Kick-off: robot vacuum mop with charging dock

A consumer floor-care brand wants a robot that vacuums and mops, plus a small dock that only charges it. Its buyers live in flats with mixed hard floor and rugs, and have no room for a washing station. We build it under contract: 200,000 sets a year, ex works at US$100 or less for robot and dock together.

What the home asks:
- Pass under furniture 110 mm off the floor and between chair legs 400 mm apart.
- Cross door sills of 20 mm and stop at stairs.
- Map rooms and work in the dark, at 0.4 m/s or more.
- Mop to within 5 mm of a wall that the body touches.
- Keep wet parts clear of rugs with 8 mm pile.
- Hold at least 300 ml of dust and 250 ml of water. The user empties both without tools.
- Give at least 20 kPa of sealed suction.
- Weigh no more than 4.5 kg dry.
- Run once a day for five years, among hair, grit and splashes.

What it must fit:
- The brand's service battery: 14.4 V, 5,200 mAh, 144 x 38 x 38 mm, 400 g. It must recharge within 8 hours.
- A mains cord with an IEC C7 connector, 100 to 240 V, at the dock.
- A dock space 170 mm wide, 150 mm deep and 120 mm high.
- IEC 60335-2-2 for the robot and 60335-2-29 for the charger.

We are appliance moulders and assemblers. Our tools can have straight side actions but no rotating cores. The line has screwdrivers and small presses, and nobody to shim gears or set clearances by hand.

## Design

**What has to share a 97 mm height**

The robot weighs about 3.8 kg dry. With water and dust I reckon on 4.2 kg, or 41 N. The hard cases are a 20 mm sill, a wet pad at a wall, and a full tank behind the axle.

Working in the dark rules out a camera that needs room light, so I buy a lidar with its own motor and belt. It has to look over the deck. The battery lies across the front half from z 12 to z 50, and the lidar stands partly over it at z 58. With the turret's cap that makes 97 mm. Moving the lidar back off the battery would put its turret over the dust bin, which I want to lift straight up from under a magnetic lid.

The body is a 350 mm circle. The order from the front is caster, battery, main roller, bin, fan and water tank. The wheels sit on the centre line, so the robot turns on the spot. I estimate the dry centre of mass 6 mm ahead of the axle. A full tank, 286 g at about 150 mm behind, moves it to (3.8 x 6 - 0.286 x 150) / 4.09 = 5 mm behind. A small roller between the pads, 0.5 mm off the floor, catches the tail. The lean is 0.5 / 153, or 0.2 degrees.

**Getting over a sill**

A wheel of 35 mm radius against a 20 mm step has a lever of √(35² - 15²) = 31.6 mm. If the two wheels carry everything, each needs 20.5 N x 31.6 mm = 0.65 N m. A worm drive at 45% efficiency would give 30 mN m x 39 x 0.45 = 0.53 N m at stall, which fails. Three spur stages of 3.5, 3.5 and 3.2 make 39.2 to 1. At 90% a stage they could give 0.86 N m, and I limit the motor current for a peak of 0.7.

The last stage sees 0.7 / 0.0144 = 49 N at the teeth. With the first stages' module of 0.7 and 3.5 mm face, acetal would stand at about 60 MPa. Module 0.9 and 4.5 mm bring it to about 40 MPa on the same 18.9 mm centres. At 0.15 N m the motor works at about a sixth of its stall torque, so the wheel turns near 140 rpm, or 0.5 m/s.

Each wheel sits on an arm 56.7 mm long that drops 32 degrees, which is 30 mm. Its spring pulls with about 20 N at a 28 mm lever, so the tyre gets 10 N. The bumper's lower edge, the caster fork and the roller guard are all ramps, because a sill meets each of them in turn. The roller's frame floats by 7 degrees on a 52 mm arm, so the roller and its guard can rise by 2.7 mm and drop by 3.6.

**A pad that reaches the wall**

Two spinning pads of 133.6 mm fit side by side with 0.4 mm between them. Fixed there, they reach x = 134 mm and leave 41 mm unwashed along a wall. Spreading them would open a gap in the middle and make them stick out all the time. A slide would need guides in the wet. So the right drive is an arm on a steel pin. A spring swings it out by 40 degrees, and a small gearmotor with a crank draws it in. The pad then reaches x = 174.0 and yields when it meets furniture. I give only the right pad this arm, because a second gearmotor, spring and sensor would go against the cost aim, and the robot can follow walls on its right.

A pad under 5 N with a friction coefficient of 0.5 at a mean radius of 47 mm needs 0.12 N m. A 370 motor with 32 mN m at stall, through a 40 to 1 worm at 45%, stalls at 0.58 N m. The worm's thrust at 0.5 N m is 0.5 / 0.014 = 36 N, so a ball bearing on the worm's hub takes it instead of the motor.

For rugs the pads must rise. Two lift motors would be the plain answer, but the cost aim rules them out. Instead, each spindle's cross pin runs in helical slots, and a sprung ring drags on the spindle. Reversing the spin motor until the slots have gone back a third of a turn screws the pad up by 10.5 mm. A closed helical slot in one sleeve can't be drawn by a straight slide, so I split the sleeve into two cams, crown to crown, that pull straight out of the tool. The worm wheel is moulded as a blank and hobbed for the same reason.

**Dirt, air and water**

The main roller is 40 mm across and 168 mm long. Its motor turns 10,500 rpm through 7.9 to 1, so the roller runs at about 1,330 rpm unloaded. The side brush has three stages of 3.5 behind a 6 mN m motor. Its 0.03 N m asks for about 1 mN m at 70% efficiency.

Air goes from the roller through a rubber bellows into the bin, then through the filter to a bought 25 kPa fan and out at the left wall. A foam ring seals the fan's inlet. Bars of 1.4 mm across the chamber's throat keep fingers out. At 10 mm apart they would leave slots 8.6 mm wide, and with the bin out a small child's finger would fit through to the impeller. So they stand 5 mm apart. That leaves (8.6 - 1.4) / 2 = 3.6 mm and costs 1.4 / 8.6 = 16% of the opening, and with it some airflow. The tank slides out to the rear. A slit valve holds its water until the pump sucks.

**Knocks, stairs and wires**

The bumper slides 3.5 mm and swings 1 degree each way about a peg at its nose. Two sprung pegs double as flags for light barriers, so one frontal knock breaks both and a flank knock breaks one. No wire runs to the moving bumper. The front cliff sensors look down 25 mm ahead of the trailing caster's contact.

Leads run along both sides of the bin bay, with slack at the wheel arms, the roller frame and the swing pivot. Cliff, bump and carpet sensors have sockets that open upward, so ready-made harnesses plug in.

**Moulds and line**

At 200,000 a year nearly everything structural is injection moulded, with 0.6 degrees of draft as the rule. Most skins and the chassis are PC-ABS. Most gear housings, the wheel arms and the roller frame are PA6-GF30, for stiffness at the gear centres. Gears are mostly acetal, with brass pinions on the motors. Gaskets and pads are die-cut. Motors, lidar, fan, pump, sensors, battery and mains supply are bought as units. Bearing seats and gear centres are moulded in, so nobody shims anything.

The wheel and mop gearboxes are built on the bench and lowered into the chassis. Then come the fan, board and lidar, the shell with its screws from below, the bumper, and from below the roller frame, battery, bottom cover, roller and guard. The user lifts out lid and bin, slides out the tank and peels off the pads. The roller guard unclips, and the caster pulls out. The battery is behind the side brush, held by one screw, and a cover with eight.

The dock holds a 20 V, 1 A supply and two leaf contacts. Its infrared beacon isn't in the model yet. Charging takes 16.8 V x 0.9 A = 15 W, which leaves something for the electronics.

**Check against the brief**

- Height: met, 97 mm against 110. Width: met, 350 mm against 400, or 353 with the bumper pushed aside; the brush bristles bend.
- Sill of 20 mm: not met by friction alone, which would need a coefficient of 31.6 / 15 = 2.1, about twice what rubber gives. So the tyres' lugs run straight across, with gaps at least 4.1 mm wide and 2.4 mm deep, to hook over the edge. With a lug's tip on the sill, 31.6 mm ahead of the axle, a square edge stands at 29.7. It is then 35 - √(29.7² + 15²) = 1.7 mm deep in the gap, and the lug reaches 1.9 mm over it. Lugs staggered from side to side would keep the edge out of the gaps. Whether soft lugs hold, on rounded edges too, is to be tested on real sills before release; they may run louder. 0.65 against 0.7 N m is thin, and grip is unproven. At 14.4 V / 6,500 rpm = 21 mN m/A, the bridges' 1.1 A gives only 0.67, so that limit must rise.
- Stairs: to be tested before release. Stopping from 0.5 m/s in 25 mm takes 5 m/s², or 21 N, and with the pads down the tyres carry only about 20 N. So the software holds the speed to 0.4 m/s, which takes 3.2 m/s²; if grip or the sensors' delay spoils even that, the front pair must look farther ahead.
- Mapping in the dark: to be tested. Speed: 0.5 m/s by calculation, but the 0.4 held for stairs has nothing to spare, so it is to be tested along with them.
- Wall: met, 1.0 mm against 5, on the right side only.
- Rugs: 9.7 mm under a raised pad, and 9.1 at its rear edge with a full tank, against 8. The right arm's play, 0.12 mm over 22 on its pin, can take another 0.7. The 8.4 left proves nothing until a wet pad's sag is measured; if it's too little, the lift must grow.
- Dust: met, 390 ml less 31 for the filter and 8 for the lid's grips, about 350 against 300. Water: met, 286 ml against 250. Both come out without tools.
- Suction: the fan is rated at 25 kPa; the sealed figure in the robot is to be tested.
- Mass: met, 3.8 kg against 4.5.
- Battery: fits, 144 x 38 x 38 mm in a bay of at least 144.8 x 38.6 x 38.3. The brand has yet to say where its contacts lie. Recharge: 5.2 / 0.9 = 5.8 hours plus the taper, to be tested against 8.
- Mains: met, a C8 inlet for 100 to 240 V. Dock: 149 x 134.5 x 100 mm against 170 x 150 x 120, but only without the cord. The cord's plug goes in at one side and has 21 mm of the width left, to be tested with the brand's cord; if that's too little, the plug must be angled or the inlet moved.
- Five years' life among hair, grit and splashes, and both standards: to be tested. Brushed motors are the doubt: 5 x 365 = 1,825 runs of about an hour are more than small ones usually last. Their makers must vouch for the brushes, or brushless motors replace them.
- Volume: the processes suit 200,000 a year, but cavities and cycle times aren't worked out. Cost: not costed; quotes must show it against US$100.

Some weak spots stay open. Drawn in, the pads still stand 16 mm outside the body's circle at the rear corners, so the robot must leave a wall before it turns. The worm's free end has no bearing, as the swing leaves no room; its bending at stall is to be calculated. At full suction the fan alone takes 75 W from a 75 Wh pack, so a run lasts under an hour; I have to ask the brand if that's enough.

design.py (build123d, millimetres) builds the pieces and their assembly, and ends with product, the parts list, where each made piece names the folder of its shop programs. Its other words: bodies: what moves as one, the first standing still; joins: how the copies of a body hold; joints: a tree, each at 0 in the pose drawn; stops: copies that meet at the end of a range; couples: gears, screws, belts and cables; followers: pushed along until they touch; rolls: how it runs on the floor; springs: their two ends; cables: drawn only; order: each copy with the way it comes from, and how far; show: about six seconds of the product at work; along: threaded on before the wire is fixed; bends: pressed aside as the other moves; limbs: a latch, tab or flap that bends as part of its piece; yearly: how many are made in a year; spec: the ratings, loads, sizes and flows of such a product; drives: what moves each axis. Part 1 of 5:

FILE: design.py
"""Robot vacuum and mop with its charging dock. x to its right, y forward, z up from the floor."""

from functools import cache
from math import acos, atan, atan2, cos, degrees, dist, hypot, pi, radians, sin, sqrt, tan

from build123d import *


def polar(r, angle, centre=(0, 0)):
    return (centre[0] + r * cos(radians(angle)), centre[1] + r * sin(radians(angle)))


def both(*points):
    """Each point on the right, and its twin on the left."""
    return [(side * x, y) for x, y in points for side in (1, -1)]


# Mouldings
DRAFT = 0.6
LEAN = tan(radians(DRAFT))
WALL = 2.5
COVE, ROOT = 1, 0.5  # inside corners: between walls, and at the roots of ribs and bosses
SHUT_OFF = 3  # the lean of an edge along which cavity and core meet
PILOT, CLEAR, BOSS = 2.3, 3.2, 6.4  # for thread-forming screws of 2.9
SMALL_PILOT, SMALL_CLEAR, SMALL_BOSS = 1.75, 2.5, 5  # of 2.2
SWITCH_PILOT = 1.6  # and of 2

# Skin
BODY_R, HEIGHT = 175, 97
SKIRT_Z, TOP_Z = 18, 80
DECK_Z = 77.6
CEILING_Z = DECK_Z - WALL
DECK_FRONT_R = 161.5
LID_R = 164.5
SEAM = [(170, 48.5), (123.5, 48.5), (104, 60.5)]
SEAM_GAP = 0.5
TRIM_W, TRIM_T = 5, 1.2
BUMPER_GAP, BUMPER_TRAVEL, BUMPER_TURN = 11, 3.5, 1
BUMPER_PIVOT, PIVOT_PEG_D = (0, 165), 3.6  # a knock on a flank swings the bumper 2.9 aside about this peg
LIP_R, LIP_Z = 165.5, 76
TURRET = (0, 60)
TURRET_R, WELL_R, WELL_Z = 37.5, 47, 73
SLOT_Z, SLOT_CORNER = (81, 89.5), 1.5
TURRET_POSTS = (90, 210, 330)
TURRET_SCREWS = [polar(52, a, TURRET) for a in (50, 130, 230, 310)]
TURRET_TRAVEL, TURRET_SPIGOT = 1.5, (4, WELL_Z + 2.15)  # the cover yields backward, on spigots of this diameter and height
TURRET_RING_R = WELL_R - TURRET_TRAVEL  # the seam round the ring is as wide as the travel
TURRET_PEG = (4, 43.5, 65.5)  # width, rear face and lower end
TURRET_SPRING_X, TURRET_SPRING_Y, TURRET_SPRING_Z = 51.5, (8, 20), WELL_Z + 2.05  # from the turret's centre
KEY_Y, KEY_PITCH, KEY_PAD = 123.5, 20.5, (60, 18)
KEYS = [(k * KEY_PITCH, KEY_Y) for k in (-1, 0, 1)]
KEY_BOARD_Z, KEY_SWITCH_H, KEY_SCREWS = 70, 2.25, both((29, KEY_Y))
GRILLE_Y, GRILLE_Z, GRILLE_PITCH, GRILLE_SLOTS = -32.5, 37.3, 4.3, (13, 20, 23, 20, 13)
VENT_Y, VENT_Z, VENT_SLOTS, VENT_SLOT_H = (-83, -103), 61, (18,) * 5, 2.6
SIDE_WINDOW = (46, 46, 31, 33)  # y, z, width, height
FRONT_WINDOW = (0, 50, 84, 20)  # x, z, width, height
EDGE_ANGLES, EDGE_Z = (-47, -18.6), 24
EDGE_CLIP, BEAD_Z, BEAD_SHORT = (4, 2.5), 21, 1.6  # its upper corners, and the bead, which ends so many degrees short
EDGE_PEGS = [polar(169, a) for a in (-44, -22)]
LID_MAGNETS = both((93, 0), (34, -112))
LID_PEGS, PANEL_PEGS = both((128, -62)), both((116, 98))
HOOKS = [(96, 76, 90), (-96, 76, 90), (50, 134, 90), (-50, 134, 90)]  # x, y, the way the barb looks
HOOK_W, HOOK_T, HOOK_Z, BARB = 8, 1.4, 68, 0.6
BUMPER_SCREW_R, BUMPER_SCREW_Z = 168.6, (20.6, 22.2)
BUMPER_SCREWS = [polar(BUMPER_SCREW_R, a) for a in (6, 33, 53, 66, 114, 127, 147, 174)]
STRIP_Z, STRIP_R = (17.8, 19.8), (164.5, 172.2)
STRIP_CLEAR, STRIP_RECESS, STRIP_BOSS, STRIP_FLOAT = 2.7, 4.8, 6.8, (0.5, 0.4, 0.3, 0)  # how far each slot reaches both ways, from the strip's end to its nose
NOSE_Z, NOSE_SLOPE, NOSE_ANGLES = 20.5, 25, (45, 135)  # the ramp that lifts the nose onto a sill of 20
BUMPER_STOPS = (43, 79, 101, 137)
LIP_RESTS = [(37, 169.7), (62, 169.2)]  # angle and reach of the ribs that carry the bumper's lip through its swing, on each side
SPRING_PEGS, PEG, PEG_TOP_Z, PEG_WAY = both((68, 141)), 4, 36, 5.4  # each peg bears on a spring, and is the flag of a light barrier
BUMPER_SPRING_L, BUMPER_SPRING_Z, BUMP_SENSOR_Z, BUMP_EARS = 18, 25.55, 29.4, both((8.2, -12))

# Water tank, 286 ml
TANK_X, TANK_TOP_Z = 96, 74.5
TANK_FRONT_Y, TANK_SWEEP = -129, (64, 76, 3.5)  # the front wall steps back for the swinging mop
GRIP_X, GRIP_Z, GRIP_Y, GRIP_BEVEL = 17, 57.5, -163, 0.9
FILLER, FILLER_D = (58, -146), 16
VALVE_X, VALVE_Z, VALVE_D, NIPPLE_SETBACK = -26, 30, 8, 1.9
SLIT = (2.4, 0.2)
TANK_MAGNETS, TANK_MAGNET_D = both((52, 46)), 12  # x, z
GATE_RELIEF = (10, 1)  # width and depth of the groove in the bay's wall, for the scars of the tank's two gates

# Chassis
FLOOR_Z = 22
UNDER_Z = 20
BELLY_Z = 10
FLOOR_R, FLOOR_SIDE_R, FLOOR_FRONT_R, FLOOR_NOSE_Y = 171.8, 169.5, 167.5, 168.6
POST_Z = 64
POSTS = both((81, 138), (128, 87), (158, -9), (149, -61), (39, -118))
COVER_Y, COVER_R, COVER_RAMP_R = 45, 160, 149
COVER_SCREWS = both((24, 53), (86, 76), (116, 90), (71.5, 115.5))
CLIFFS = [(45.5, 152.4, 28, -16.6), (-45.5, 152.4, 28, 16.6), (155, 20, UNDER_Z, 90), (-155, 20, UNDER_Z, 90)]  # x, y, z, turn; the front pair looks down 25 ahead of the caster
SENSOR_SOCKET, SOCKET_WAY = (6, 4.2, 4.5), (7.6, 5.2)  # a three-way socket, and the hole through which its plug reaches it
CLIFF, CLIFF_LATCH = (16, 7, 8), (4, 3.95, 0.8)  # a latch's width, distance from the middle, and thickness
CARPET, CARPET_D = (-54, 121), 12
BATTERY, BATTERY_X, BATTERY_Y, BATTERY_BAY_Z = (144, 38, 38), -4.5, 90.5, 50.3
CONTACT_BLOCK = 9  # at the pack's right end, beyond the cells
PAD_WIRES = both((29.5, 117))
SOCKET_AT, SOCKET, SOCKET_EAR_Z, SOCKET_TOP_Z = (BATTERY_X + (BATTERY[0] - CONTACT_BLOCK) / 2, 82.5), (6, 20), 56.2, 60
SOCKET_SCREWS = [(SOCKET_AT[0] - 8, SOCKET_AT[1] + k * 6) for k in (-1, 1)]
BOARD_Z, BOARD_T = 59, 1.6
BOARD_SCREWS = [*both((31, 143)), (62, 99), (-62, 99), (-80, 54)]
LIDAR_Z = 58
LIDAR_SCREWS = both((25, TURRET[1] - 27), (25, TURRET[1] + 27))
FRONT_SENSOR_Z, FRONT_SENSOR_SCREWS = 42, both((31, 153))
WALL_SENSOR_Z, WALL_SENSOR_SCREW = 38, (154.5, 32.5)
PADS, PAD_W, PAD_SHEET, PAD_Z = both((35, 133)), 18, 0.5, (9.5, 17)
PAD_HOLES, PAD_REACH = [(-13.5, 0), (13.5, 0)], 17
PAD_SCREWS = [(x, y + along) for x, y in PADS for along, _ in PAD_HOLES]
SPEAKER_AT, SPEAKER = (165.5, -10.8), (7, 24, 27)
PUMP, PUMP_Z = (-111, -60), 30
PUMP_PORTS, PUMP_PORT_Z, PUMP_INLET_Y = [(-96, -66), (-105, -67)], 50, -67.5
PUMP_SCREWS = [(PUMP[0] + k * 23, PUMP[1]) for k in (-1, 1)]
OUTLETS = [(79.5, -54), (-86.5, -48)]

# Dust bin, 390 ml with its filter, and air path
BIN_X, BIN_Y = (-80, 70), (-65.5, 7.5)
BIN_STEP_Y, BIN_STEP_Z, BIN_RIM_Z, BIN_WALL = -20.5, 49.5, 74.4, 1.8
GASKET_T, GASKET_GAP = 1.5, 1  # foam, squeezed by a third
BIN_RIBS = (-55, 45)
BIN_LATCH_Y, BIN_LATCH_W, BIN_LATCH_Z = -42, 12, 66
SHELF_Z, BAY_Z, TUNNEL_X, TUNNEL_Y = 48.5, 70.5, (-86, 104), (-17.5, 37)
INLET_X, INLET_Y = 35, (-12, 0)
FLAP, FLAP_PEGS = (37, -14, 4.4, 0.6), [(x, 2.4) for x in (-25, 0, 25)]  # half width, from y, to y, thickness
BIN_MAGNET, HALL_AT, HALL = (58, 1.5), (58, 12.4), (10, 3, 8)
FILTER, FILTER_Z, BIN_WINDOW = (96, 7, 46), 27, (88, 34)
CHAMBER_R, THROAT_X, THROAT_Z, FAN_DECK_Z = 20, 40, 33, 46
FAN, FAN_R, FAN_Z = (0, -97.5), 28, 50
FAN_SCREWS = [polar(34, a, FAN) for a in (20, 200)]
FAN_SEAL_T = 3  # closed-cell foam, squeezed by a third
DUCT_Y, DUCT_Z, DUCT_X = -79.7, 61, (-105, -28)  # its straight length
DUCT, DUCT_WALL, DUCT_CORNER = (20, 19), 1.5, 3
MOUTH_R, MOUTH_ANGLE, MOUTH_W = 163.8, 213.5, 49  # where it has flared out to the foam

# Gear trains
MODULE, FINE_MODULE = 0.7, 0.5
PINION_TEETH, WHEEL_TEETH, SHIFT = 12, 42, 0.3
STAGE = WHEEL_TEETH / PINION_TEETH
LAST_MODULE, LAST_TEETH, LAST_FACE = 0.9, (10, 32), 4.5  # the wheels' last stage, on the same centres
PITCH = MODULE * (PINION_TEETH + WHEEL_TEETH) / 2
FINE_PITCH = FINE_MODULE * (PINION_TEETH + WHEEL_TEETH) / 2
FACE, LEVEL = 3.5, 3.9  # a wheel's width, and the step from one stage to the next
GATE_LUG_R = 3.8  # a gear's gate lies on a lug in the wheel's recess, outside the face that rubs
SHAFT_D, PINION_BORE, PINION_L = 2.3, 2.27, 4  # reamed, and pressed on 0.03 tight
KNURL_D, KNURL_L, KNURL_TEETH = (2.26, 2.35), 3.5, 14  # root and crest, on the end of each motor's shaft

# Drive wheels
TRACK, TYRE_R, TYRE_W, RIM_R, LUGS = 237, 35, 18, 30, 18
ARM_X = TRACK / 2 + TYRE_W / 2 + 1
ARM_L, ARM_DROP = 3 * PITCH, 32
ARM_R, NOSE_R, ARM_SPLIT, ARM_W = 17.8, 15.2, 9.5, 17.1
JOURNAL_D, TRUNNION_D, PIN_D = 28.4, 10, 2.5
ARM_SCREWS = [(-20.3, 0), (28, 20.3), (28, -20.3)]
HORN, HORN_R, HORN_BOSS_L = polar(29.5, 90 - ARM_DROP / 2, (ARM_L, 0)), 4.5, 4
SPRING_X, SPRING_ANCHOR_Y = ARM_X + 6, 0
HOOD_X, HOOD_Y, HOOD_Z = (104.3, 149.3), (-39.5, 75.2), 74.8
HOOD_SCREWS, HOOD_EAR_Z, HOOD_NOTCH_Z = [(134, -43.6), (153.4, 11), (112, 79.3)], 30, 68
DROP_SWITCH, SPRING_ANCHOR = (120, 43, 67.5), (3.4, 4.4)
DROP_STOP_X, DROP_STOP_Y = (ARM_X - 0.5, ARM_X + 2), (31.2, 50.8)  # the arm's lower stop, a rib in the horn's plane
ANCHOR_GUSSET = (2, 14, 65.5)  # thickness, length and lower edge, above the spring's hook
AXLE_STEPS = [(5, -18, -10.2), (6, -10.2, 6.1), (7, 6.1, 14.8)]  # diameter, from, to
BUSH, BUSH_Z = (6.05, 9.04, 4), (-10, 2)

# Caster
CASTER, CASTER_R, TRAIL = (0, 135), 12.5, 8
STEM_D, STEM_Z, STEM_GROOVE = 5, (26.15, 50.5), (4.3, 46.7, 48)  # the groove's diameter, from, to
FORK_Z, CASTER_WELL_Z, FINGER_Z = 26.3, 35, 41
SKID_Z, SKID_SLOPE = 4, 26  # the fork's cheeks carry a sill from the belly down to the roller
TAIL_Y, TAIL_R, TAIL_W, TAIL_CLEAR, TAIL_PIN = -153, 8, 8, 0.5, (2.5, 14)  # a roller between the pads, which carries the tail when the tank is full
TAIL_Z = TAIL_R + TAIL_CLEAR

# Main roller
ROLLER_Y, ROLLER_Z, ROLLER_R, ROLLER_L = 10, 20.2, 20, 168
FRAME_X, FRAME_Z, FRAME_R, CHIMNEY_Z = (-88.5, 101.8), 11, 21.5, 43
FRAME_PIVOT, FRAME_ARM_X, FRAME_FLOAT = (62, UNDER_Z), 60, (-3, 4)
ROLLER_TEETH = (54, 16, 28)  # the cluster's wheel and pinion, and the drive gear
ROLLER_TILT = 63
ROLLER_CLUSTER = MODULE * (ROLLER_TEETH[1] + ROLLER_TEETH[2]) / 2
ROLLER_MOTOR = ROLLER_CLUSTER + MODULE * (PINION_TEETH + ROLLER_TEETH[0]) / 2
FRAME_EARS = [(ROLLER_Y + k * 26.5, 12.5) for k in (-1, 1)]
CASE_W, CASE_SCREWS = 11.2, [(8, -22.4), (20, 23.4), (44, -14.5)]
LATCH_X, LATCH_Y, LATCH_Z, LATCH_WINDOW = 48, 24.6, 23.5, 1.6
DOG, DRIVE_BEARING, DRIVE_BEARING_Z, SPIGOT_D = 7, (15, 10, 4), -1.35, 18
SMALL_BEARING, END_BEARING_X = (10, 6, 3), 88
MOUTH, GUARD_Y, FRONT_GAP, END_GAP, LIP_GAP = (ROLLER_L + 4.4, 36.6), (-21.5, 40), 3.5, 2, 0.4  # how far the skirts and the lip stay off the floor
GUARD_X, GUARD_CORNER = (-78, FRAME_X[1]), 3
GUARD_NOSE, GUARD_NOSE_LAND = (COVER_Y - 2, 12.3), 0.6  # y and z of the upturned tip, which stays above the belly when the frame drops
LIP_T, LIP_STUDS, STUD_D = 1.5, both(*[(x, -18.5) for x in (10, 31, 56, 73)]), 2.4
LEDGE, LEDGE_Z = 1, CHIMNEY_Z - 1.2  # the chimney's rim, under which the bellows buttons

# Side brush
BRUSH, BRUSH_ARM_Z = (102, 111), 7
BRUSH_ARM = [(8, 5), (21, 9.5), (36, 9)]
BRUSH_AXES = [(0, 0), (0, -FINE_PITCH), (-FINE_PITCH, -FINE_PITCH), (-FINE_PITCH, 0)]  # output to motor
BRUSH_SCREWS = [(16.8, -10), (-7, -30.3), (-9, 16.8)]
BRUSH_CASE_Z, BRUSH_LEVEL_Z, BRUSH_PIN_FLOAT = 37, 24.4, 0.2

# Mops
MOP, PAD_R, PAD_T, DISC_R, DISC_SLOTS = (67, -105), 66.5, 5, 63.5, 45
MOP_LIFT, LIFT_TURN = 10.5, 120
TAPE_R, TAPE_T = (20, 56.5), 0.8  # lowered, a pad is pressed by the thickness of its hook tape
HANDS = (-1, 1)  # seen from above the right pad turns clockwise, so that its friction helps the spring to swing it out
LIFT_LEAD = MOP_LIFT * 360 / LIFT_TURN
SWING_PIVOT, SWING = (92, -51.5), 40
SWING_ARM = dist(MOP, SWING_PIVOT)
RIGHT_MOP_TURN = degrees(atan2(SWING_PIVOT[1] - MOP[1], SWING_PIVOT[0] - MOP[0]))
LEFT_MOP_TURN = 195
MOP_SPLIT = 36.5
WORM_D, WORM_TEETH = 8.4, 40
WORM_LEAD, WORM_HELIX = pi * MODULE, degrees(atan(MODULE / WORM_D))
WORM_Y = -(WORM_D + MODULE * WORM_TEETH) / 2
WORM_THREAD, WORM_HUB = (-6, 6), (6, 12)  # the hub runs in a ball bearing, which keeps the worm's thrust off the motor
WORM_RELIEF_D, WORM_RELIEF_L = 2.4, 12  # the bore clears the motor's shaft from the hub's end, and grips only its tip
MOP_MOTOR_X, MOTOR_SLOT = 16.5, (3.4, 2.4, 24)  # a vent slot's width, length and distance from the motor's face
MOP_SCREWS = [(-10.2, 17.6), (5, -29), (38, -0.8), (38, -35.6)]
MOP_FEET = [(-20.5, -7), (28, 8)]
CAM_Z, CAM_BASE, CAM_L, LIFT_PIN_Z = 26, 13, 44.5, 43
SPINDLE_D, SPINDLE_Z, STEM_AF, MOP_MAGNET = 11, (9.3, 53), 7.4, (5, 3)
SPINDLE_BORE, SPINDLE_CAP = 4.6, 2.5  # the closed top is what the light switch sees when the pad is up
MOP_SPRING_POST, MOP_SPRING_ANCHOR, MOP_SPRING_Z = (36, WORM_Y), (152, -46), 55
CRANK_SPAN, CRANK_PIN_D, FINGER_D = 17, 4, 3
CRANK_R = CRANK_SPAN * sin(radians(SWING / 2))
CRANK = polar(CRANK_SPAN, RIGHT_MOP_TURN + SWING / 2, SWING_PIVOT)
BRIDGE_Z, BRIDGE_SCREWS = 44.5, [(79, -26), (79, -44)]
CRANK_TAIL, CRANK_TAIL_Z = (8.5, 4), (MOP_SPLIT + 3.5, MOP_SPLIT + 6)  # length and width of the arm that meets the stops
CRANK_TURN, CRANK_SWEEP = RIGHT_MOP_TURN - 90, 180 - SWING
SWING_SENSOR = (85.5, -60)

# Dock
DOCK_X, DOCK_Y, DOCK_H, DOCK_CORNER = 74.5, (192, 254.5), 100, 17.5
DOCK_CAP_T, DOCK_SILL_Z, DOCK_SEAM_Y, DOCK_SILL_R = 2.5, 11, 223, 4
RAMP_X, RAMP_Y, RAMP_Z, SOLE_Z = 47, 120, 7, (1, 3)
DOCK_PANE, DOCK_SILL_W, DOCK_LAND = 1.8, 3.8, 1.5  # the land lies inside each end of the rear wall
DOCK_POSTS, DOCK_POST_Z = both((42, 245), (56, 206)), 86
DOCK_BOARD_Z, DOCK_BOARD_SCREWS = 40, both((27, 208))
SUPPLY, SUPPLY_H, SUPPLY_EAR_Z, SUPPLY_SCREWS = (-20, 70.3, 217, 239), 30, 11, [(-25, 228), (42, 212)]
CORD_Y, CORD_Z, CORD_NOTCH = 231, 12.5, (11, 17)
FEET = both((56, 242), (35, 158))
CONTACT_T, CONTACT_W, CONTACT_Z, CONTACT_PEG_Y = 0.5, 9, 4.2, 176


# Sketches


def disc(d, *centres):
    with BuildSketch() as sketch:
        with Locations(*(centres or [(0, 0)])):
            Circle(d / 2)
    return sketch.sketch


def oblong(width, height, *centres, r=0, turn=0):
    with BuildSketch() as sketch:
        with Locations(*(centres or [(0, 0)])):
            if r:
                RectangleRounded(width, height, r, rotation=turn)
            else:
                Rectangle(width, height, rotation=turn)
    return sketch.sketch


def rect(x0, x1, y0, y1, r=0):
    return oblong(abs(x1 - x0), abs(y1 - y0), ((x0 + x1) / 2, (y0 + y1) / 2), r=r)


def poly(points):
    """A polygon; a point's third number rounds that corner."""
    area = sum(a[0] * b[1] - b[0] * a[1] for a, b in zip(points, [*points[1:], points[0]]))
    with BuildSketch() as sketch:
        Polygon(*[p[:2] for p in (points if area > 0 else points[::-1])], align=None)
        for x, y, r in (p for p in points if len(p) == 3):
            fillet(sketch.vertices().sort_by_distance((x, y))[0], r)
    return sketch.sketch


def hull(*circles):
    """The outline of a belt round circles (x, y, r) that are given counter-clockwise."""
    pairs = list(zip(circles, circles[1:] + circles[:1]))
    normals = [degrees(atan2(b[1] - a[1], b[0] - a[0]) - acos((a[2] - b[2]) / dist(a[:2], b[:2]))) for a, b in pairs]
    with BuildSketch() as sketch:
        with BuildLine():
            for k, (a, b) in enumerate(pairs):
                CenterArc(a[:2], a[2], normals[k - 1], (normals[k] - normals[k - 1]) % 360)
                Line(polar(a[2], normals[k], a), polar(b[2], normals[k], b))
        make_face()
    return sketch.sketch


def bar(a, b, width):
    return hull((*a, width / 2), (*b, width / 2))


def sector(r0, r1, start, end):
    with BuildSketch() as sketch:
        with BuildLine():
            inner, outer = (CenterArc((0, 0), r, start, end - start) for r in (r0, r1))
            Line(inner @ 0, outer @ 0)
            Line(inner @ 1, outer @ 1)
        make_face()
    return sketch.sketch


def hexagon(across_flats):
    return poly([polar(across_flats / sqrt(3), 60 * k) for k in range(6)])


def slots(lengths, pitch, x, y, width=1.8):
    """A grille: level slots, one above the other."""
    with BuildSketch() as sketch:
        for k, length in enumerate(lengths):
            with Locations((x, y + (k - (len(lengths) - 1) / 2) * pitch)):
                SlotOverall(length, width)
    return sketch.sketch


def teeth(module, count, shift=0, gap_first=False):
    """A 20 degree involute outline with a tooth, or a gap, on +x. The teeth are 0.1 module thin, for backlash."""
    pitch_r, pressure = module * count / 2, radians(20)
    base, root, tip = pitch_r * cos(pressure), pitch_r - module * (1.25 - shift), pitch_r + module * (1 + shift)
    half = module * (pi / 2 + 2 * shift * tan(pressure) - 0.1) / (2 * pitch_r) + tan(pressure) - pressure
    start = max(base, root)
    flank = [(r, degrees(half - tan(acos(base / r)) + acos(base / r))) for r in (start, (start + tip) / 2, tip)]
    edges = []
    for k in range(count):
        middle = (k + gap_first / 2) * 360 / count
        rising, falling = ([polar(r, middle + way * a) for r, a in flank] for way in (-1, 1))
        feet = [polar(root, middle + a) for a in (-flank[0][1], flank[0][1], 360 / count - flank[0][1])]
        edges += [Edge.make_three_point_arc(*rising), Edge.make_line(rising[2], falling[2]), Edge.make_three_point_arc(*falling[::-1]), Edge.make_line(*feet[1:])]
        if root < base:
            edges += [Edge.make_line(feet[0], rising[0]), Edge.make_line(falling[0], feet[1])]
    with BuildSketch() as sketch:
        make_face(edges)
    return sketch.sketch


# Features


def prism(sketch, start, end, slope=DRAFT, plane=Plane.XY):
    """The sketch, extruded from start to end along the plane's normal, and narrowing by the draft."""
    base = plane.offset(start)
    way = plane.z_dir if end > start else -plane.z_dir
    with BuildPart() as body:
        extrude(base * sketch, abs(end - start), dir=way)
    solids = body.solids()
    if slope:
        sides = lambda solid: [f for f in solid.faces() if abs(f.normal_at().dot(way)) < 0.5]
        solids = [solid.draft(sides(solid), Plane(base.origin, z_dir=way), slope) for solid in solids]
    return Part(solids)


def rise(sketch, start, end, slope=DRAFT, plane=Plane.XY):
    """Adds a drafted extrusion to the part that is being built; its root is at start."""
    add(prism(sketch, start, end, slope, plane))


def sink(sketch, start, end, slope=DRAFT, plane=Plane.XY):
    """Cuts a drafted pocket; its mouth is at start."""
    add(prism(sketch, start, end, slope, plane), mode=Mode.SUBTRACT)


def pierce(sketch, start, end, plane=Plane.XY):
    sink(sketch, start, end, 0, plane)


def cove(r, where=lambda point: True, shortest=4):
    """Rounds the sharp inside corners of the part that is being built; where picks them by their middle."""
    sides = {}
    for face in faces():
        for edge in face.edges():
            sides.setdefault(edge, []).append(face)
    corners = []
    for edge, pair in sides.items():
        if len(pair) == 2 and edge.length > shortest and where(middle := edge @ 0.5):
            if pair[0].normal_at(middle).cross(pair[1].normal_at(middle)).dot(edge % 0.5) < -0.5:
                corners.append(edge)
    fillet(corners, r)


def level(*heights):
    return lambda point: any(abs(point.Z - z) < 0.01 for z in heights)


def near(places, reach):
    return lambda point: any(dist((point.X, point.Y), place) < reach for place in places)


def turned(profile, start=0, end=360):
    """A profile of (r, z) points, revolved about z."""
    with BuildPart() as body:
        revolve(Rot(0, 0, start) * (Plane.XZ * poly(profile)), Axis.Z, end - start)
    return body.part


def pilots(points, mouth, floor, d=PILOT):
    """Cored holes for thread-forming screws, of that size halfway down."""
    sink(disc(d + LEAN * abs(floor - mouth), *points), mouth, floor)


def bosses(points, root, tip, d=BOSS, pilot=PILOT, depth=None):
    """Screw bosses, cored from the tip."""
    depth = depth or min(abs(tip - root), 10)
    rise(disc(d + 2 * LEAN * abs(tip - root), *points), root, tip)
    pilots(points, tip, tip - depth if tip > root else tip + depth, pilot)


def tall_posts(points, under, top, cap=10):
    """Screw posts that are cored from below, with a pilot hole in the cap."""
    grow = 2 * LEAN * (top - under)
    rise(disc(BOSS + grow, *points), under, top)
    pilots(points, top, top - cap + 1.2)
    sink(disc(BOSS - 3 + grow, *points), under, top - cap)


def wells(points, under, top):
    """Hollow posts: a screw goes up inside each, and through its cap."""
    grow = 2 * LEAN * (top - under)
    rise(disc(9.4 + grow, *points), under, top)
    sink(disc(6.2 + grow, *points), under, top - 2)
    pierce(disc(CLEAR, *points), top - 2, top)


def mirrored(part, plane=Plane.XY):
    with BuildPart() as twin:
        mirror(part, plane)
    return twin.part


def spot(place, *point):
    """A point of a placed piece, in the product's frame."""
    return tuple((place * Pos(*point)).position)


# Skin


def wall_r(z):
    return BODY_R - LEAN * (z - SKIRT_Z)


def rim_profile(top_of_lip):
    """The outside of the wall and its chamfered rim, from the skirt up and over."""
    return [(BODY_R, SKIRT_Z), (wall_r(TOP_Z - 1.7), TOP_Z - 1.7), (172.7, TOP_Z), (171.7, TOP_Z), (168.1, top_of_lip)]


def bin_outline(play):
    return poly([(BIN_X[0] - play, BIN_Y[0] - play, 9 + play), (BIN_X[1] + play, BIN_Y[0] - play, 9 + play), (BIN_X[1] + play, BIN_Y[1] + play, 4 + play), (BIN_X[0] - play, BIN_Y[1] + play, 4 + play)])


def at_bin_latches(inner, outer, more=0):
    """A rectangle at each end of the bin, between these distances from its wall."""
    half = BIN_LATCH_W / 2 + more
    return Sketch([rect(x + side * inner, x + side * outer, BIN_LATCH_Y - half, BIN_LATCH_Y + half) for x, side in zip(BIN_X, (-1, 1))])


def well_outline(more):
    """The turret's well, with its four screw pockets and the pockets for its lugs and springs."""
    x0, (back, front) = TURRET_SPRING_X, [TURRET[1] + y for y in TURRET_SPRING_Y]
    ears = [bar(polar(44, degrees(atan2(y - TURRET[1], x)), TURRET), (x, y), 11 + 2 * more) for x, y in TURRET_SCREWS]
    springs = [rect(side * (x0 - 2 - more), side * (x0 + 2 + more), back + 0.2 - more, front) for side in (1, -1)]
    lugs = [rect(side * 36, side * (x0 + 2.7 + more), front - TURRET_TRAVEL - more, front + 2.2 + more) for side in (1, -1)]
    return disc(2 * (WELL_R + more), TURRET) + ears + springs + lugs


SWITCH_HOLES, LEVER_PIVOT, LEVER_TIP = [(-3.25, -5), (3.25, -5)], (-5.2, -0.9), (6.65, 3.3)  # one hole takes a screw, the other a peg
TURRET_SWITCH = Pos(-6, TURRET[1] + TURRET_PEG[1] - LEVER_TIP[1] - 0.2, WELL_Z - 5.7)
TURRET_SWITCH_SCREW, TURRET_SWITCH_PEG = [spot(TURRET_SWITCH, *hole, 0)[:2] for hole in SWITCH_HOLES]


def hook_places():
    return [Pos(x, y) * Rot(0, 0, way - 90) for x, y, way in HOOKS]


def edge_corners(play):
    """What is clipped off the edge strip's upper corners, outside its flange."""
    length, height = EDGE_CLIP
    corner = lambda way: poly([(-way, EDGE_Z - height + play), (0, EDGE_Z - height + play), (way * length, EDGE_Z + play), (way * length, EDGE_Z + 1), (-way, EDGE_Z + 1)])
    return [Rot(0, 0, angle) * prism(corner(way), 171.9 + play, 181, 0, Plane.YZ) for angle, way in zip(EDGE_ANGLES, (1, -1))]


def shell_notches():
    """For the tank, and for the edge strip."""
    edge = prism(sector(170, 180, EDGE_ANGLES[0] - 0.1, EDGE_ANGLES[1] + 0.1), 0, EDGE_Z, 0) - edge_corners(0.1)
    return [prism(rect(-TANK_X - 0.5, TANK_X + 0.5, 0, TANK_TOP_Z + 0.4, 4), 135, 200, 0, Plane.XZ), edge]


@cache
def make_upper_shell():
    inner = [(150, DECK_Z), (150, CEILING_Z), (168.6, CEILING_Z), (171.4, 77.4), (wall_r(76.6) - WALL, 76.6), (BODY_R - WALL, SKIRT_Z)]
    with BuildPart() as shell:
        add(turned(rim_profile(DECK_Z) + inner))
        pierce(rect(-180, 180, -BUMPER_GAP, 180) - disc(2 * DECK_FRONT_R), 0, TOP_Z)
        rise(disc(310), CEILING_Z, DECK_Z, 0)
        add(shell_notches(), mode=Mode.SUBTRACT)
        pierce(slots(GRILLE_SLOTS, GRILLE_PITCH, GRILLE_Y, GRILLE_Z), 160, 180, Plane.YZ)
        pierce(Sketch([slots(VENT_SLOTS, GRILLE_PITCH, y, VENT_Z, VENT_SLOT_H) for y in VENT_Y]), -120, -180, Plane.YZ)
        pierce(sector(160, 167, -97, -83), CEILING_Z, TOP_Z)  # a finger's way under the lid
        rise(well_outline(2), CEILING_Z, WELL_Z - 2)
        rise(disc(SMALL_BOSS, *TURRET_SCREWS), WELL_Z - 2, WELL_Z - 6)
        sink(well_outline(0.2), DECK_Z, WELL_Z)
        rise(disc(TURRET_SPIGOT[0], *TURRET_SCREWS), WELL_Z, TURRET_SPIGOT[1], 0)
        pilots(TURRET_SCREWS, TURRET_SPIGOT[1], WELL_Z - 5, SMALL_PILOT)
        rise(disc(4.6, TURRET_SWITCH_SCREW, TURRET_SWITCH_PEG), WELL_Z - 2, WELL_Z - 2.8, 0)
        rise(disc(2, TURRET_SWITCH_PEG), WELL_Z - 2.8, WELL_Z - 6.8)
        rise(disc(4.6, TURRET_SWITCH_SCREW), WELL_Z, WELL_Z + 1.6, 0)
        pierce(disc(SWITCH_PILOT, TURRET_SWITCH_SCREW), WELL_Z - 3, WELL_Z + 2)
        pierce(Pos(*TURRET) * rect(-3, 3, TURRET_PEG[1] - TURRET_TRAVEL - 0.4, TURRET_RING_R + 0.4), WELL_Z - 2, WELL_Z)
        pierce(disc(64, TURRET) + bin_outline(GASKET_GAP + 0.6) + at_bin_latches(0, 3.4, 1) + disc(7, *KEYS) + disc(4.3, *LID_PEGS) + disc(4.1, *PANEL_PEGS), WELL_Z - 2, DECK_Z)
        bosses(POSTS, CEILING_Z, POST_Z, depth=11)
        bosses(KEY_SCREWS, CEILING_Z, KEY_BOARD_Z + 1, SMALL_BOSS, SMALL_PILOT, DECK_Z - KEY_BOARD_Z - 1)
        rise(disc(9, *LID_MAGNETS), CEILING_Z, CEILING_Z - 1.4)
        pierce(disc(6.06, *LID_MAGNETS), DECK_Z, DECK_Z - 2)
        for place in hook_places():
            rise(place * rect(-HOOK_W / 2 - 2, HOOK_W / 2 + 2, -HOOK_T - 2.9, 1.7, 1), CEILING_Z, HOOK_Z)
            sink(place * rect(-HOOK_W / 2 - 0.4, HOOK_W / 2 + 0.4, -HOOK_T - 1.3, 0.15), DECK_Z, HOOK_Z)
    return shell.part


def behind_seam(shift):
    right = [(x, y + shift) for x, y in SEAM]
    corners = [right[0], (*right[1], 12), (*right[2], 12)]
    return poly([(170, -170), *corners, *[(-p[0], *p[1:]) for p in corners[::-1]], (-170, -170)])


def trim_outline(play):
    """The right strip: from the well to where the seam steps back."""
    band = rect(0, 130, SEAM[2][1] - TRIM_W - play, 70)
    return (band & behind_seam(-SEAM_GAP / 2 + 10 * play)) - disc(2 * WELL_R + 0.4 - 10 * play, TURRET)


def top_plate():
    return turned([(0, DECK_Z), (LID_R, DECK_Z), (LID_R - 0.05, TOP_Z - 0.4), (LID_R - 0.45, TOP_Z), (0, TOP_Z)])


@cache
def make_lid():
    with BuildPart() as lid:
        add(top_plate())
        pierce((disc(340) - behind_seam(-SEAM_GAP / 2)) + disc(2 * WELL_R + 0.4, TURRET), DECK_Z, TOP_Z)
        pierce(rect(-130, 130, SEAM[2][1] - TRIM_W - 0.1, 70), TOP_Z, TOP_Z - TRIM_T)
        pierce(disc(6.06, *LID_MAGNETS), DECK_Z, DECK_Z + 1)
        rise(disc(4, *LID_PEGS), DECK_Z, DECK_Z - 2.5, 3)
    return lid.part


@cache
def make_right_trim():
    with BuildPart() as trim:
        rise(trim_outline(0), TOP_Z - TRIM_T, TOP_Z, 0)
    return trim.part


def make_left_trim():
    return mirrored(make_right_trim(), Plane.YZ)


def key_outline(more):
    reach = (KEY_PAD[0] - KEY_PAD[1]) / 2
    return bar((-reach, KEY_Y), (reach, KEY_Y), KEY_PAD[1] + 2 * more)


@cache
def make_front_panel():
    hook = poly([(0, DECK_Z), (0, HOOK_Z - 0.05), (BARB, HOOK_Z - 0.05), (BARB, HOOK_Z - 0.6), (-0.4, HOOK_Z - 3), (-HOOK_T + 0.2, HOOK_Z - 3), (-HOOK_T, DECK_Z)])
    with BuildPart() as panel:
        add(top_plate())
        pierce(behind_seam(SEAM_GAP / 2) + disc(2 * WELL_R + 0.4, TURRET) + key_outline(0.3), DECK_Z, TOP_Z)
        pierce(key_outline(2.3), DECK_Z, DECK_Z + 1)
        rise(disc(4, *PANEL_PEGS), DECK_Z, CEILING_Z)
        add([place * prism(hook, -HOOK_W / 2, HOOK_W / 2, 0, Plane.YZ) for place in hook_places()])
    return panel.part


@cache
def make_key_pad():
    with BuildPart() as pad:
        rise(key_outline(2), DECK_Z, DECK_Z + 1, 0)
        rise(key_outline(0), DECK_Z, TOP_Z)
        pierce(disc(16, *KEYS) - disc(6, *KEYS), DECK_Z, DECK_Z + 1.4)  # each key's diaphragm
        rise(disc(5, *KEYS), DECK_Z, KEY_BOARD_Z + 1 + KEY_SWITCH_H, 3)
    return pad.part


@cache
def make_turret_cover():
    """Cap, posts and trough in one: the ring is wider than the cap, so the slots need no slides. A knock slides it back onto a switch."""
    (low, high), ring, (width, face, tip) = SLOT_Z, TURRET_RING_R, TURRET_PEG
    outside = [(0, HEIGHT - 0.25), (TURRET_R - 1, HEIGHT - 0.25), (TURRET_R - 1, HEIGHT), (TURRET_R - 0.2, HEIGHT - 0.4), (TURRET_R, high), (38.9, low), (39.2, 77), (ring - 3.7, 77), (ring - 2.2, TOP_Z), (ring - 0.1, TOP_Z), (ring, WELL_Z)]
    inside = [(ring - 1.8, WELL_Z), (ring - 1.9, 76.4, ROOT), (ring - 3, 75), (38, 75), (37.9, low), (35.7, low + 2), (35.3, HEIGHT - 2.3, COVE), (0, HEIGHT - 2.3)]
    middle = (low + high) / 2
    webs = rect(-2.3 - SLOT_CORNER, 2.3 + SLOT_CORNER, low, high) - oblong(8, high - low, *both((6.3, middle)), r=SLOT_CORNER)
    rims = turned([(35.7, middle), (TURRET_R - 0.05, middle), (TURRET_R - 0.05, high), (35.7, high)]) + turned([(37.95, low), (38.85, low), (38.15, middle), (37.95, middle)])
    corners = prism(webs, 30, 42, 0, Plane.YZ) & rims
    with BuildPart() as cover:
        add(turned(outside + inside))
        for post in TURRET_POSTS:
            pierce(sector(30, 42, post + 3.5, post + 116.5), low, high)
        for post in TURRET_POSTS:
            add(Rot(0, 0, post) * corners)
            rib = turned([(34.6, 75), (38.4, 75), (38.2, low), (36.4, high), (36.4, HEIGHT - 2), (34.3, HEIGHT - 2)]) & prism(rect(30, 40, -1.9, 1.9), HEIGHT - 2, 75)
            add(Rot(0, 0, post) * rib)
        for x, y in TURRET_SCREWS:
            ear = lambda ahead: (x, y - TURRET[1] + ahead)
            rise((bar((0, 0), ear(0), 7.6) + bar(ear(0), ear(TURRET_TRAVEL), 7.6)) - disc(2 * ring - 2) - bar(ear(0.15), ear(TURRET_TRAVEL - 0.15), TURRET_SPIGOT[0] + 0.3), WELL_Z, WELL_Z + 2, 0)
        lugs = rect(-TURRET_SPRING_X - 2.4, TURRET_SPRING_X + 2.4, TURRET_SPRING_Y[1], TURRET_SPRING_Y[1] + 2) - disc(2 * ring - 2)
        rise(lugs, WELL_Z, WELL_Z + 3.8, 0)
        rise(rect(-width / 2, width / 2, face, ring - 0.2), 76.5, tip)
    return cover.part


@cache
def make_turret_disc():
    with BuildPart() as film:
        rise(disc(2 * TURRET_R - 2.4), 0, 0.25, 0)
    return film.part


def window_outline(window, more=0):
    a, z, width, height = window
    return oblong(width + 2 * more, height + 2 * more, (a, z), r=6.5 + more)


def nose_z(r):
    return NOSE_Z - (BODY_R - r) * tan(radians(NOSE_SLOPE))


@cache
def make_bumper():
    inside = [(LIP_R, DECK_Z - 0.2), (LIP_R, LIP_Z), (wall_r(LIP_Z) - WALL, LIP_Z), (BODY_R - WALL, SKIRT_Z)]
    with BuildPart() as bumper:
        add(turned(rim_profile(DECK_Z - 0.2) + inside, 0, 180))
        sink(window_outline(SIDE_WINDOW, 3), 174, 158, 12, Plane.YZ)
        sink(window_outline(FRONT_WINDOW, 0.5), -176, -160, 3, Plane.XZ)
        add(turned([(170, 17), (176, 17), (176, nose_z(176)), (170, nose_z(170))], *NOSE_ANGLES), mode=Mode.SUBTRACT)
        for x, y in BUMPER_SCREWS:
            angle = degrees(atan2(y, x))
            rise(bar((x, y), polar(171.2, angle), SMALL_BOSS), BUMPER_SCREW_Z[1], BUMPER_SCREW_Z[1] + 7)
        pierce(disc(SMALL_PILOT, *BUMPER_SCREWS), BUMPER_SCREW_Z[1], BUMPER_SCREW_Z[1] + 5.8)
    return bumper.part


def screw_floats():
    return zip(BUMPER_SCREWS, STRIP_FLOAT + STRIP_FLOAT[::-1])


def strip_slots(width):
    """The two holes at the nose are round. The others are slots that point to the nose, as strip and bumper don't shrink alike."""
    outlines = []
    for (x, y), reach in screw_floats():
        way = degrees(atan2(BUMPER_SCREW_R - y, -x))
        outlines.append(bar(polar(reach, way, (x, y)), polar(-reach, way, (x, y)), width) if reach else disc(width, (x, y)))
    return Sketch(outlines)


@cache
def make_bumper_strip():
    inner, outer = STRIP_R
    seat, top = BUMPER_SCREW_Z
    with BuildPart() as strip:
        add(turned([(inner, STRIP_Z[1]), (inner + 0.1, nose_z(inner + 1.5)), (inner + 1.5, nose_z(inner + 1.5)), (outer, nose_z(outer) - 0.3), (outer, STRIP_Z[1])], 1, 179))
        rise(Sketch([rect(x - 7, x + 7, y - 3, 170) & disc(334) for x, y in SPRING_PEGS]) + (disc(6.4, BUMPER_PIVOT) & disc(334)), *STRIP_Z, 0)
        rise(oblong(PEG, PEG, *SPRING_PEGS, r=0.5), STRIP_Z[1], PEG_TOP_Z - 1.5)
        rise(oblong(PEG - 0.4, PEG - 0.4, *SPRING_PEGS), PEG_TOP_Z - 1.5, PEG_TOP_Z, 25)  # leads it past its spring
        rise(disc(PIVOT_PEG_D, BUMPER_PIVOT), STRIP_Z[1], FLOOR_Z + 0.8, 0)
        rise(strip_slots(STRIP_BOSS), STRIP_Z[1], top)
        sink(strip_slots(STRIP_RECESS), 15, seat)
        pierce(strip_slots(STRIP_CLEAR), seat, top)
    return strip.part


def lens(outline, start, end, plane):
    """A pane that lies on the inside of the bumper."""
    outer = [(wall_r(z) - WALL, z) for z in (20, 75)]
    with BuildPart() as pane:
        add(turned(outer + [(r - 1.5, z) for r, z in outer[::-1]], 0, 180))
        add(prism(outline, start, end, 0, plane), mode=Mode.INTERSECT)
    return pane.part


@cache
def make_side_window():
    return lens(window_outline(SIDE_WINDOW, 3.5), 150, 180, Plane.YZ)


@cache
def make_front_window():
    return lens(window_outline(FRONT_WINDOW, 3), -150, -180, Plane.XZ)


@cache
def make_edge_strip():
    profile = [(172.3, SKIRT_Z), (175.2, SKIRT_Z), (175.3, BEAD_Z), (175.2, EDGE_Z), (166.3, EDGE_Z), (166.3, FLOOR_Z), (172.2, FLOOR_Z)]
    bead = [(175, BEAD_Z - 1.6), (176.3, BEAD_Z - 0.5), (176.4, BEAD_Z), (176.3, BEAD_Z + 0.5), (175, BEAD_Z + 1.6)]
    with BuildPart() as strip:
        add(turned(profile, *EDGE_ANGLES))
        add(turned(bead, EDGE_ANGLES[0] + BEAD_SHORT, EDGE_ANGLES[1] - BEAD_SHORT))
        add(edge_corners(0), mode=Mode.SUBTRACT)
        pierce(disc(2.6, *EDGE_PEGS), FLOOR_Z, EDGE_Z)
    return strip.part


# Water tank


TANK_FACE_Y = TANK_FRONT_Y - 0.2  # of its magnets


def tank_front(less):
    start, end, step = TANK_SWEEP
    right = [(TANK_X - less, -190), (TANK_X - less, TANK_FRONT_Y - step - less, 4.5 - less), (end, TANK_FRONT_Y - step - less), (start, TANK_FRONT_Y - less)]
    return poly(right + [(-x, *rest) for x, *rest in right[::-1]])

def tank_outline(less):
    return disc(2 * (wall_r(FLOOR_Z) - less)) & tank_front(less)


@cache
def make_tank_shell():
    rim = FLOOR_Z + 1.8
    with BuildPart() as tank:
        rise(tank_outline(0), rim, TANK_TOP_Z)
        room = prism(tank_outline(1.8), rim, TANK_TOP_Z - 1.8)
        grip = prism(rect(-GRIP_X - 2, GRIP_X + 2, -185, GRIP_Y + 2, 4), TANK_TOP_Z, GRIP_Z - 1.8)
        add(room - grip, mode=Mode.SUBTRACT)
        cove(COVE)
        rise(disc(FILLER_D + 10, FILLER), TANK_TOP_Z, TANK_TOP_Z - 4)
        cove(ROOT)
        add(prism(rect(-TANK_X + 0.3, TANK_X - 0.3, 0, TANK_TOP_Z, 4) + rect(-100, 100, 0, 50), 120, 180, 0, Plane.XZ), mode=Mode.INTERSECT)
        sink(rect(-GRIP_X - 0.2, GRIP_X + 0.2, -185, GRIP_Y + 0.2, 2.2), TANK_TOP_Z, GRIP_Z)
        mouth = [e for e in tank.edges() if abs(e.center().X) < GRIP_X + 1 and e.center().Y < -173 and GRIP_Z - 1 < e.center().Z < TANK_TOP_Z - 3]
        chamfer(mouth, GRIP_BEVEL)
        rise(sector(171.6, 173.6, -95.7, -84.3), GRIP_Z, GRIP_Z + 3)  # the finger's ledge
        pierce(disc(FILLER_D + 6.4, FILLER), TANK_TOP_Z, TANK_TOP_Z - 2)
        pierce(disc(FILLER_D, FILLER), TANK_TOP_Z, TANK_TOP_Z - 5)
        pierce(disc(VALVE_D, (VALVE_X, VALVE_Z)), -TANK_FRONT_Y - 1, -TANK_FRONT_Y + 4, Plane.XZ)
        pierce(disc(TANK_MAGNET_D + 0.1, *TANK_MAGNETS), -TANK_FRONT_Y - 1, 1 - TANK_FACE_Y, Plane.XZ)
    return tank.part


@cache
def make_tank_base():
    with BuildPart() as base:
        rise(tank_outline(0), FLOOR_Z + 1.8, FLOOR_Z, 1.5)
        chamfer([e for e in base.edges().group_by(Axis.Z)[0] if (e @ 0.5).Y > -150], ROOT)  # clears the root of the bay's wall
        rise(tank_outline(0.1) - disc(2 * FLOOR_R + 1.2), FLOOR_Z, SKIRT_Z, 1.5)
        cove(ROOT, lambda p: hypot(p.X, p.Y) < FLOOR_R + 1, 100)
        rise(tank_outline(1.95) - tank_outline(3.2), FLOOR_Z + 1.8, FLOOR_Z + 3, 0)  # locates the shell for welding
    return base.part


@cache
def make_tank_plug():
    r = FILLER_D / 2
    with BuildPart() as plug:
        add(turned([(0, 1.2), (2, 1.2), (2.4, 0), (r - 1.8, 0), (r - 1.7, -5), (r - 0.8, -5), (r + 0.35, -4), (r + 0.35, 0), (r + 2.8, 0), (r + 2.8, 1.8), (0, 1.8)]))
        pierce(oblong(*SLIT), 1, 2)  # lets air in, and no water out
    return plug.part


@cache
def make_tank_valve():
    """A grommet with a slit end, which holds back the tank's 45 mm of water and yields to the pump's suction."""
    r = VALVE_D / 2
    with BuildPart() as valve:
        add(turned([(1.75, 0), (2.4, 0.8), (r + 1.5, 0.8), (r + 1.5, 0), (r + 0.25, 0), (r + 0.25, -1.9), (r + 0.8, -2.3), (r - 0.8, -5.5), (0, -5.5), (0, -4.9), (1.75, -4.9)]))
        pierce(oblong(*SLIT), -6, -4)
    return valve.part


@cache
def make_nipple():
    """Its two collars straddle the wall of the tank's bay; the barb takes 2 x 4 tube."""
    outside = [(1.6, -5.6), (2, -4.8), (2, -1.25), (4.5, -1.2), (4.5, -0.05), (2.5, 0), (2.5, 2.3), (4.5, 2.35), (4.5, 3.5), (1.45, 3.55), (1.45, 6.5), (1.7, 6.55), (1.42, 8.5)]
    with BuildPart() as nipple:
        add(turned(outside + [(0.5, 8.5), (0.5, -5.6)]))
    return nipple.part


# Chassis and bottom cover

RIGHT_MOP = Pos(*MOP) * Rot(0, 0, RIGHT_MOP_TURN)
LEFT_MOP = Pos(-MOP[0], MOP[1]) * Rot(0, 0, LEFT_MOP_TURN)
LEFT_FEET = [spot(LEFT_MOP, x, y, 0)[:2] for x, y in MOP_FEET]
BRUSH_POSTS = [(BRUSH[0] + x, BRUSH[1] + y) for x, y in BRUSH_SCREWS]
SPEAKER_PLACE = Rot(0, 0, SPEAKER_AT[1]) * Pos(SPEAKER_AT[0], 0, FLOOR_Z)
BUMP_SCREWS = [(x + dx, y + dy) for x, y in SPRING_PEGS for dx, dy in BUMP_EARS]
CLIFF_PLACES = [Pos(x, y, z) * Rot(0, 0, turn) for x, y, z, turn in CLIFFS]


def inlet_outline(more):
    return rect(-INLET_X - more, INLET_X + more, INLET_Y[0] - more, INLET_Y[1] + more, 2 + more)


def roller_tunnel():
    reach = HOOD_X[0] + WALL + 0.2  # it opens into both wheel wells
    return prism(rect(-reach, reach, *TUNNEL_Y), UNDER_Z, SHELF_Z - 2)


def tunnel_ends():
    """The tunnel's walls and roof end on these two leaning faces."""
    lean = tan(radians(SHUT_OFF))
    section = poly([(x + way * lean * (z - FLOOR_Z), z) for x, way in zip(TUNNEL_X, (1, -1)) for z in (UNDER_Z, SHELF_Z + 1)[::-way]])
    return prism(section, -50, 50, 0, Plane.XZ)


def arm_slots():
    return [rect(side * (FRAME_ARM_X - 2.55), side * (FRAME_ARM_X + 2.45), 30, FRAME_PIVOT[0] + 4.5) for side in (1, -1)]


def air_chamber(more):
    """Under the fan, with a funnel from the filter's window."""
    right = [(CHAMBER_R + more, -86 - more / 2), (THROAT_X + more, -72 - more / 2), (THROAT_X + more, BIN_Y[0] - 3.1 + more)]
    return disc(2 * (CHAMBER_R + more), FAN) + poly([(CHAMBER_R + more, FAN[1])] + right + [(-x, y) for x, y in right[::-1]] + [(-CHAMBER_R - more, FAN[1])])


def swing_slot(width, short):
    start = RIGHT_MOP_TURN - 180 + short
    return Pos(*SWING_PIVOT) * (sector(SWING_ARM - width / 2, SWING_ARM + width / 2, start, start + SWING - 2 * short) + disc(width, polar(SWING_ARM, start), polar(SWING_ARM, start + SWING - 2 * short)))


def bumper_stop(angle):
    """A rib that takes a knock from the bumper's wall, 0.1 behind the end of its travel."""
    reach = wall_r(UNDER_Z) - WALL - BUMPER_TRAVEL * sin(radians(angle)) - 0.1
    return Rot(0, 0, angle) * rect(165, reach, -1.2, 1.2)


def floor_outline():
    """Cut back for the bumper's wall, and notched for its screw bosses as they slide and swing."""
    swung = lambda x, y, turn: spot(Pos(*BUMPER_PIVOT) * Rot(0, 0, turn), x - BUMPER_PIVOT[0], y - BUMPER_PIVOT[1], 0)[:2]
    notch = lambda x, y, boss: bar((x, y), (x, y - BUMPER_TRAVEL), boss + 1.2) + bar(swung(x, y, BUMPER_TURN), swung(x, y, -BUMPER_TURN), boss + 0.8)
    notches = [notch(*screw, STRIP_BOSS + 2 * reach) for screw, reach in screw_floats()]
    rear = (disc(2 * FLOOR_R) & rect(-180, 180, -180, -8)) + (disc(2 * FLOOR_SIDE_R) & rect(-180, 180, -20, 8))
    return rear + disc(2 * FLOOR_FRONT_R) + rect(-8, 8, 160, FLOOR_NOSE_Y) - notches


def cliff_pocket(place):
    """The room for a front cliff sensor and its latches, open below."""
    return place * prism(oblong(CLIFF[0] + 0.6, CLIFF[1] + 0.6) + oblong(CLIFF_LATCH[0] + 0.8, 11.4), -CLIFF[2], 0)


def stem_bore():
    return Pos(*CASTER) * turned([(0, CASTER_WELL_Z), (STEM_D / 2 + 0.1, CASTER_WELL_Z), (STEM_D / 2 + 0.02, FINGER_Z), (STEM_D / 2 + 0.02, 46.8), (STEM_GROOVE[0] / 2 + 0.03, 47.3), (0, 47.3)])


def tail_hole(start, end):
    return prism(disc(TAIL_PIN[0] - 0.05, (TAIL_Y, TAIL_Z)), start, end, 0, Plane.YZ)
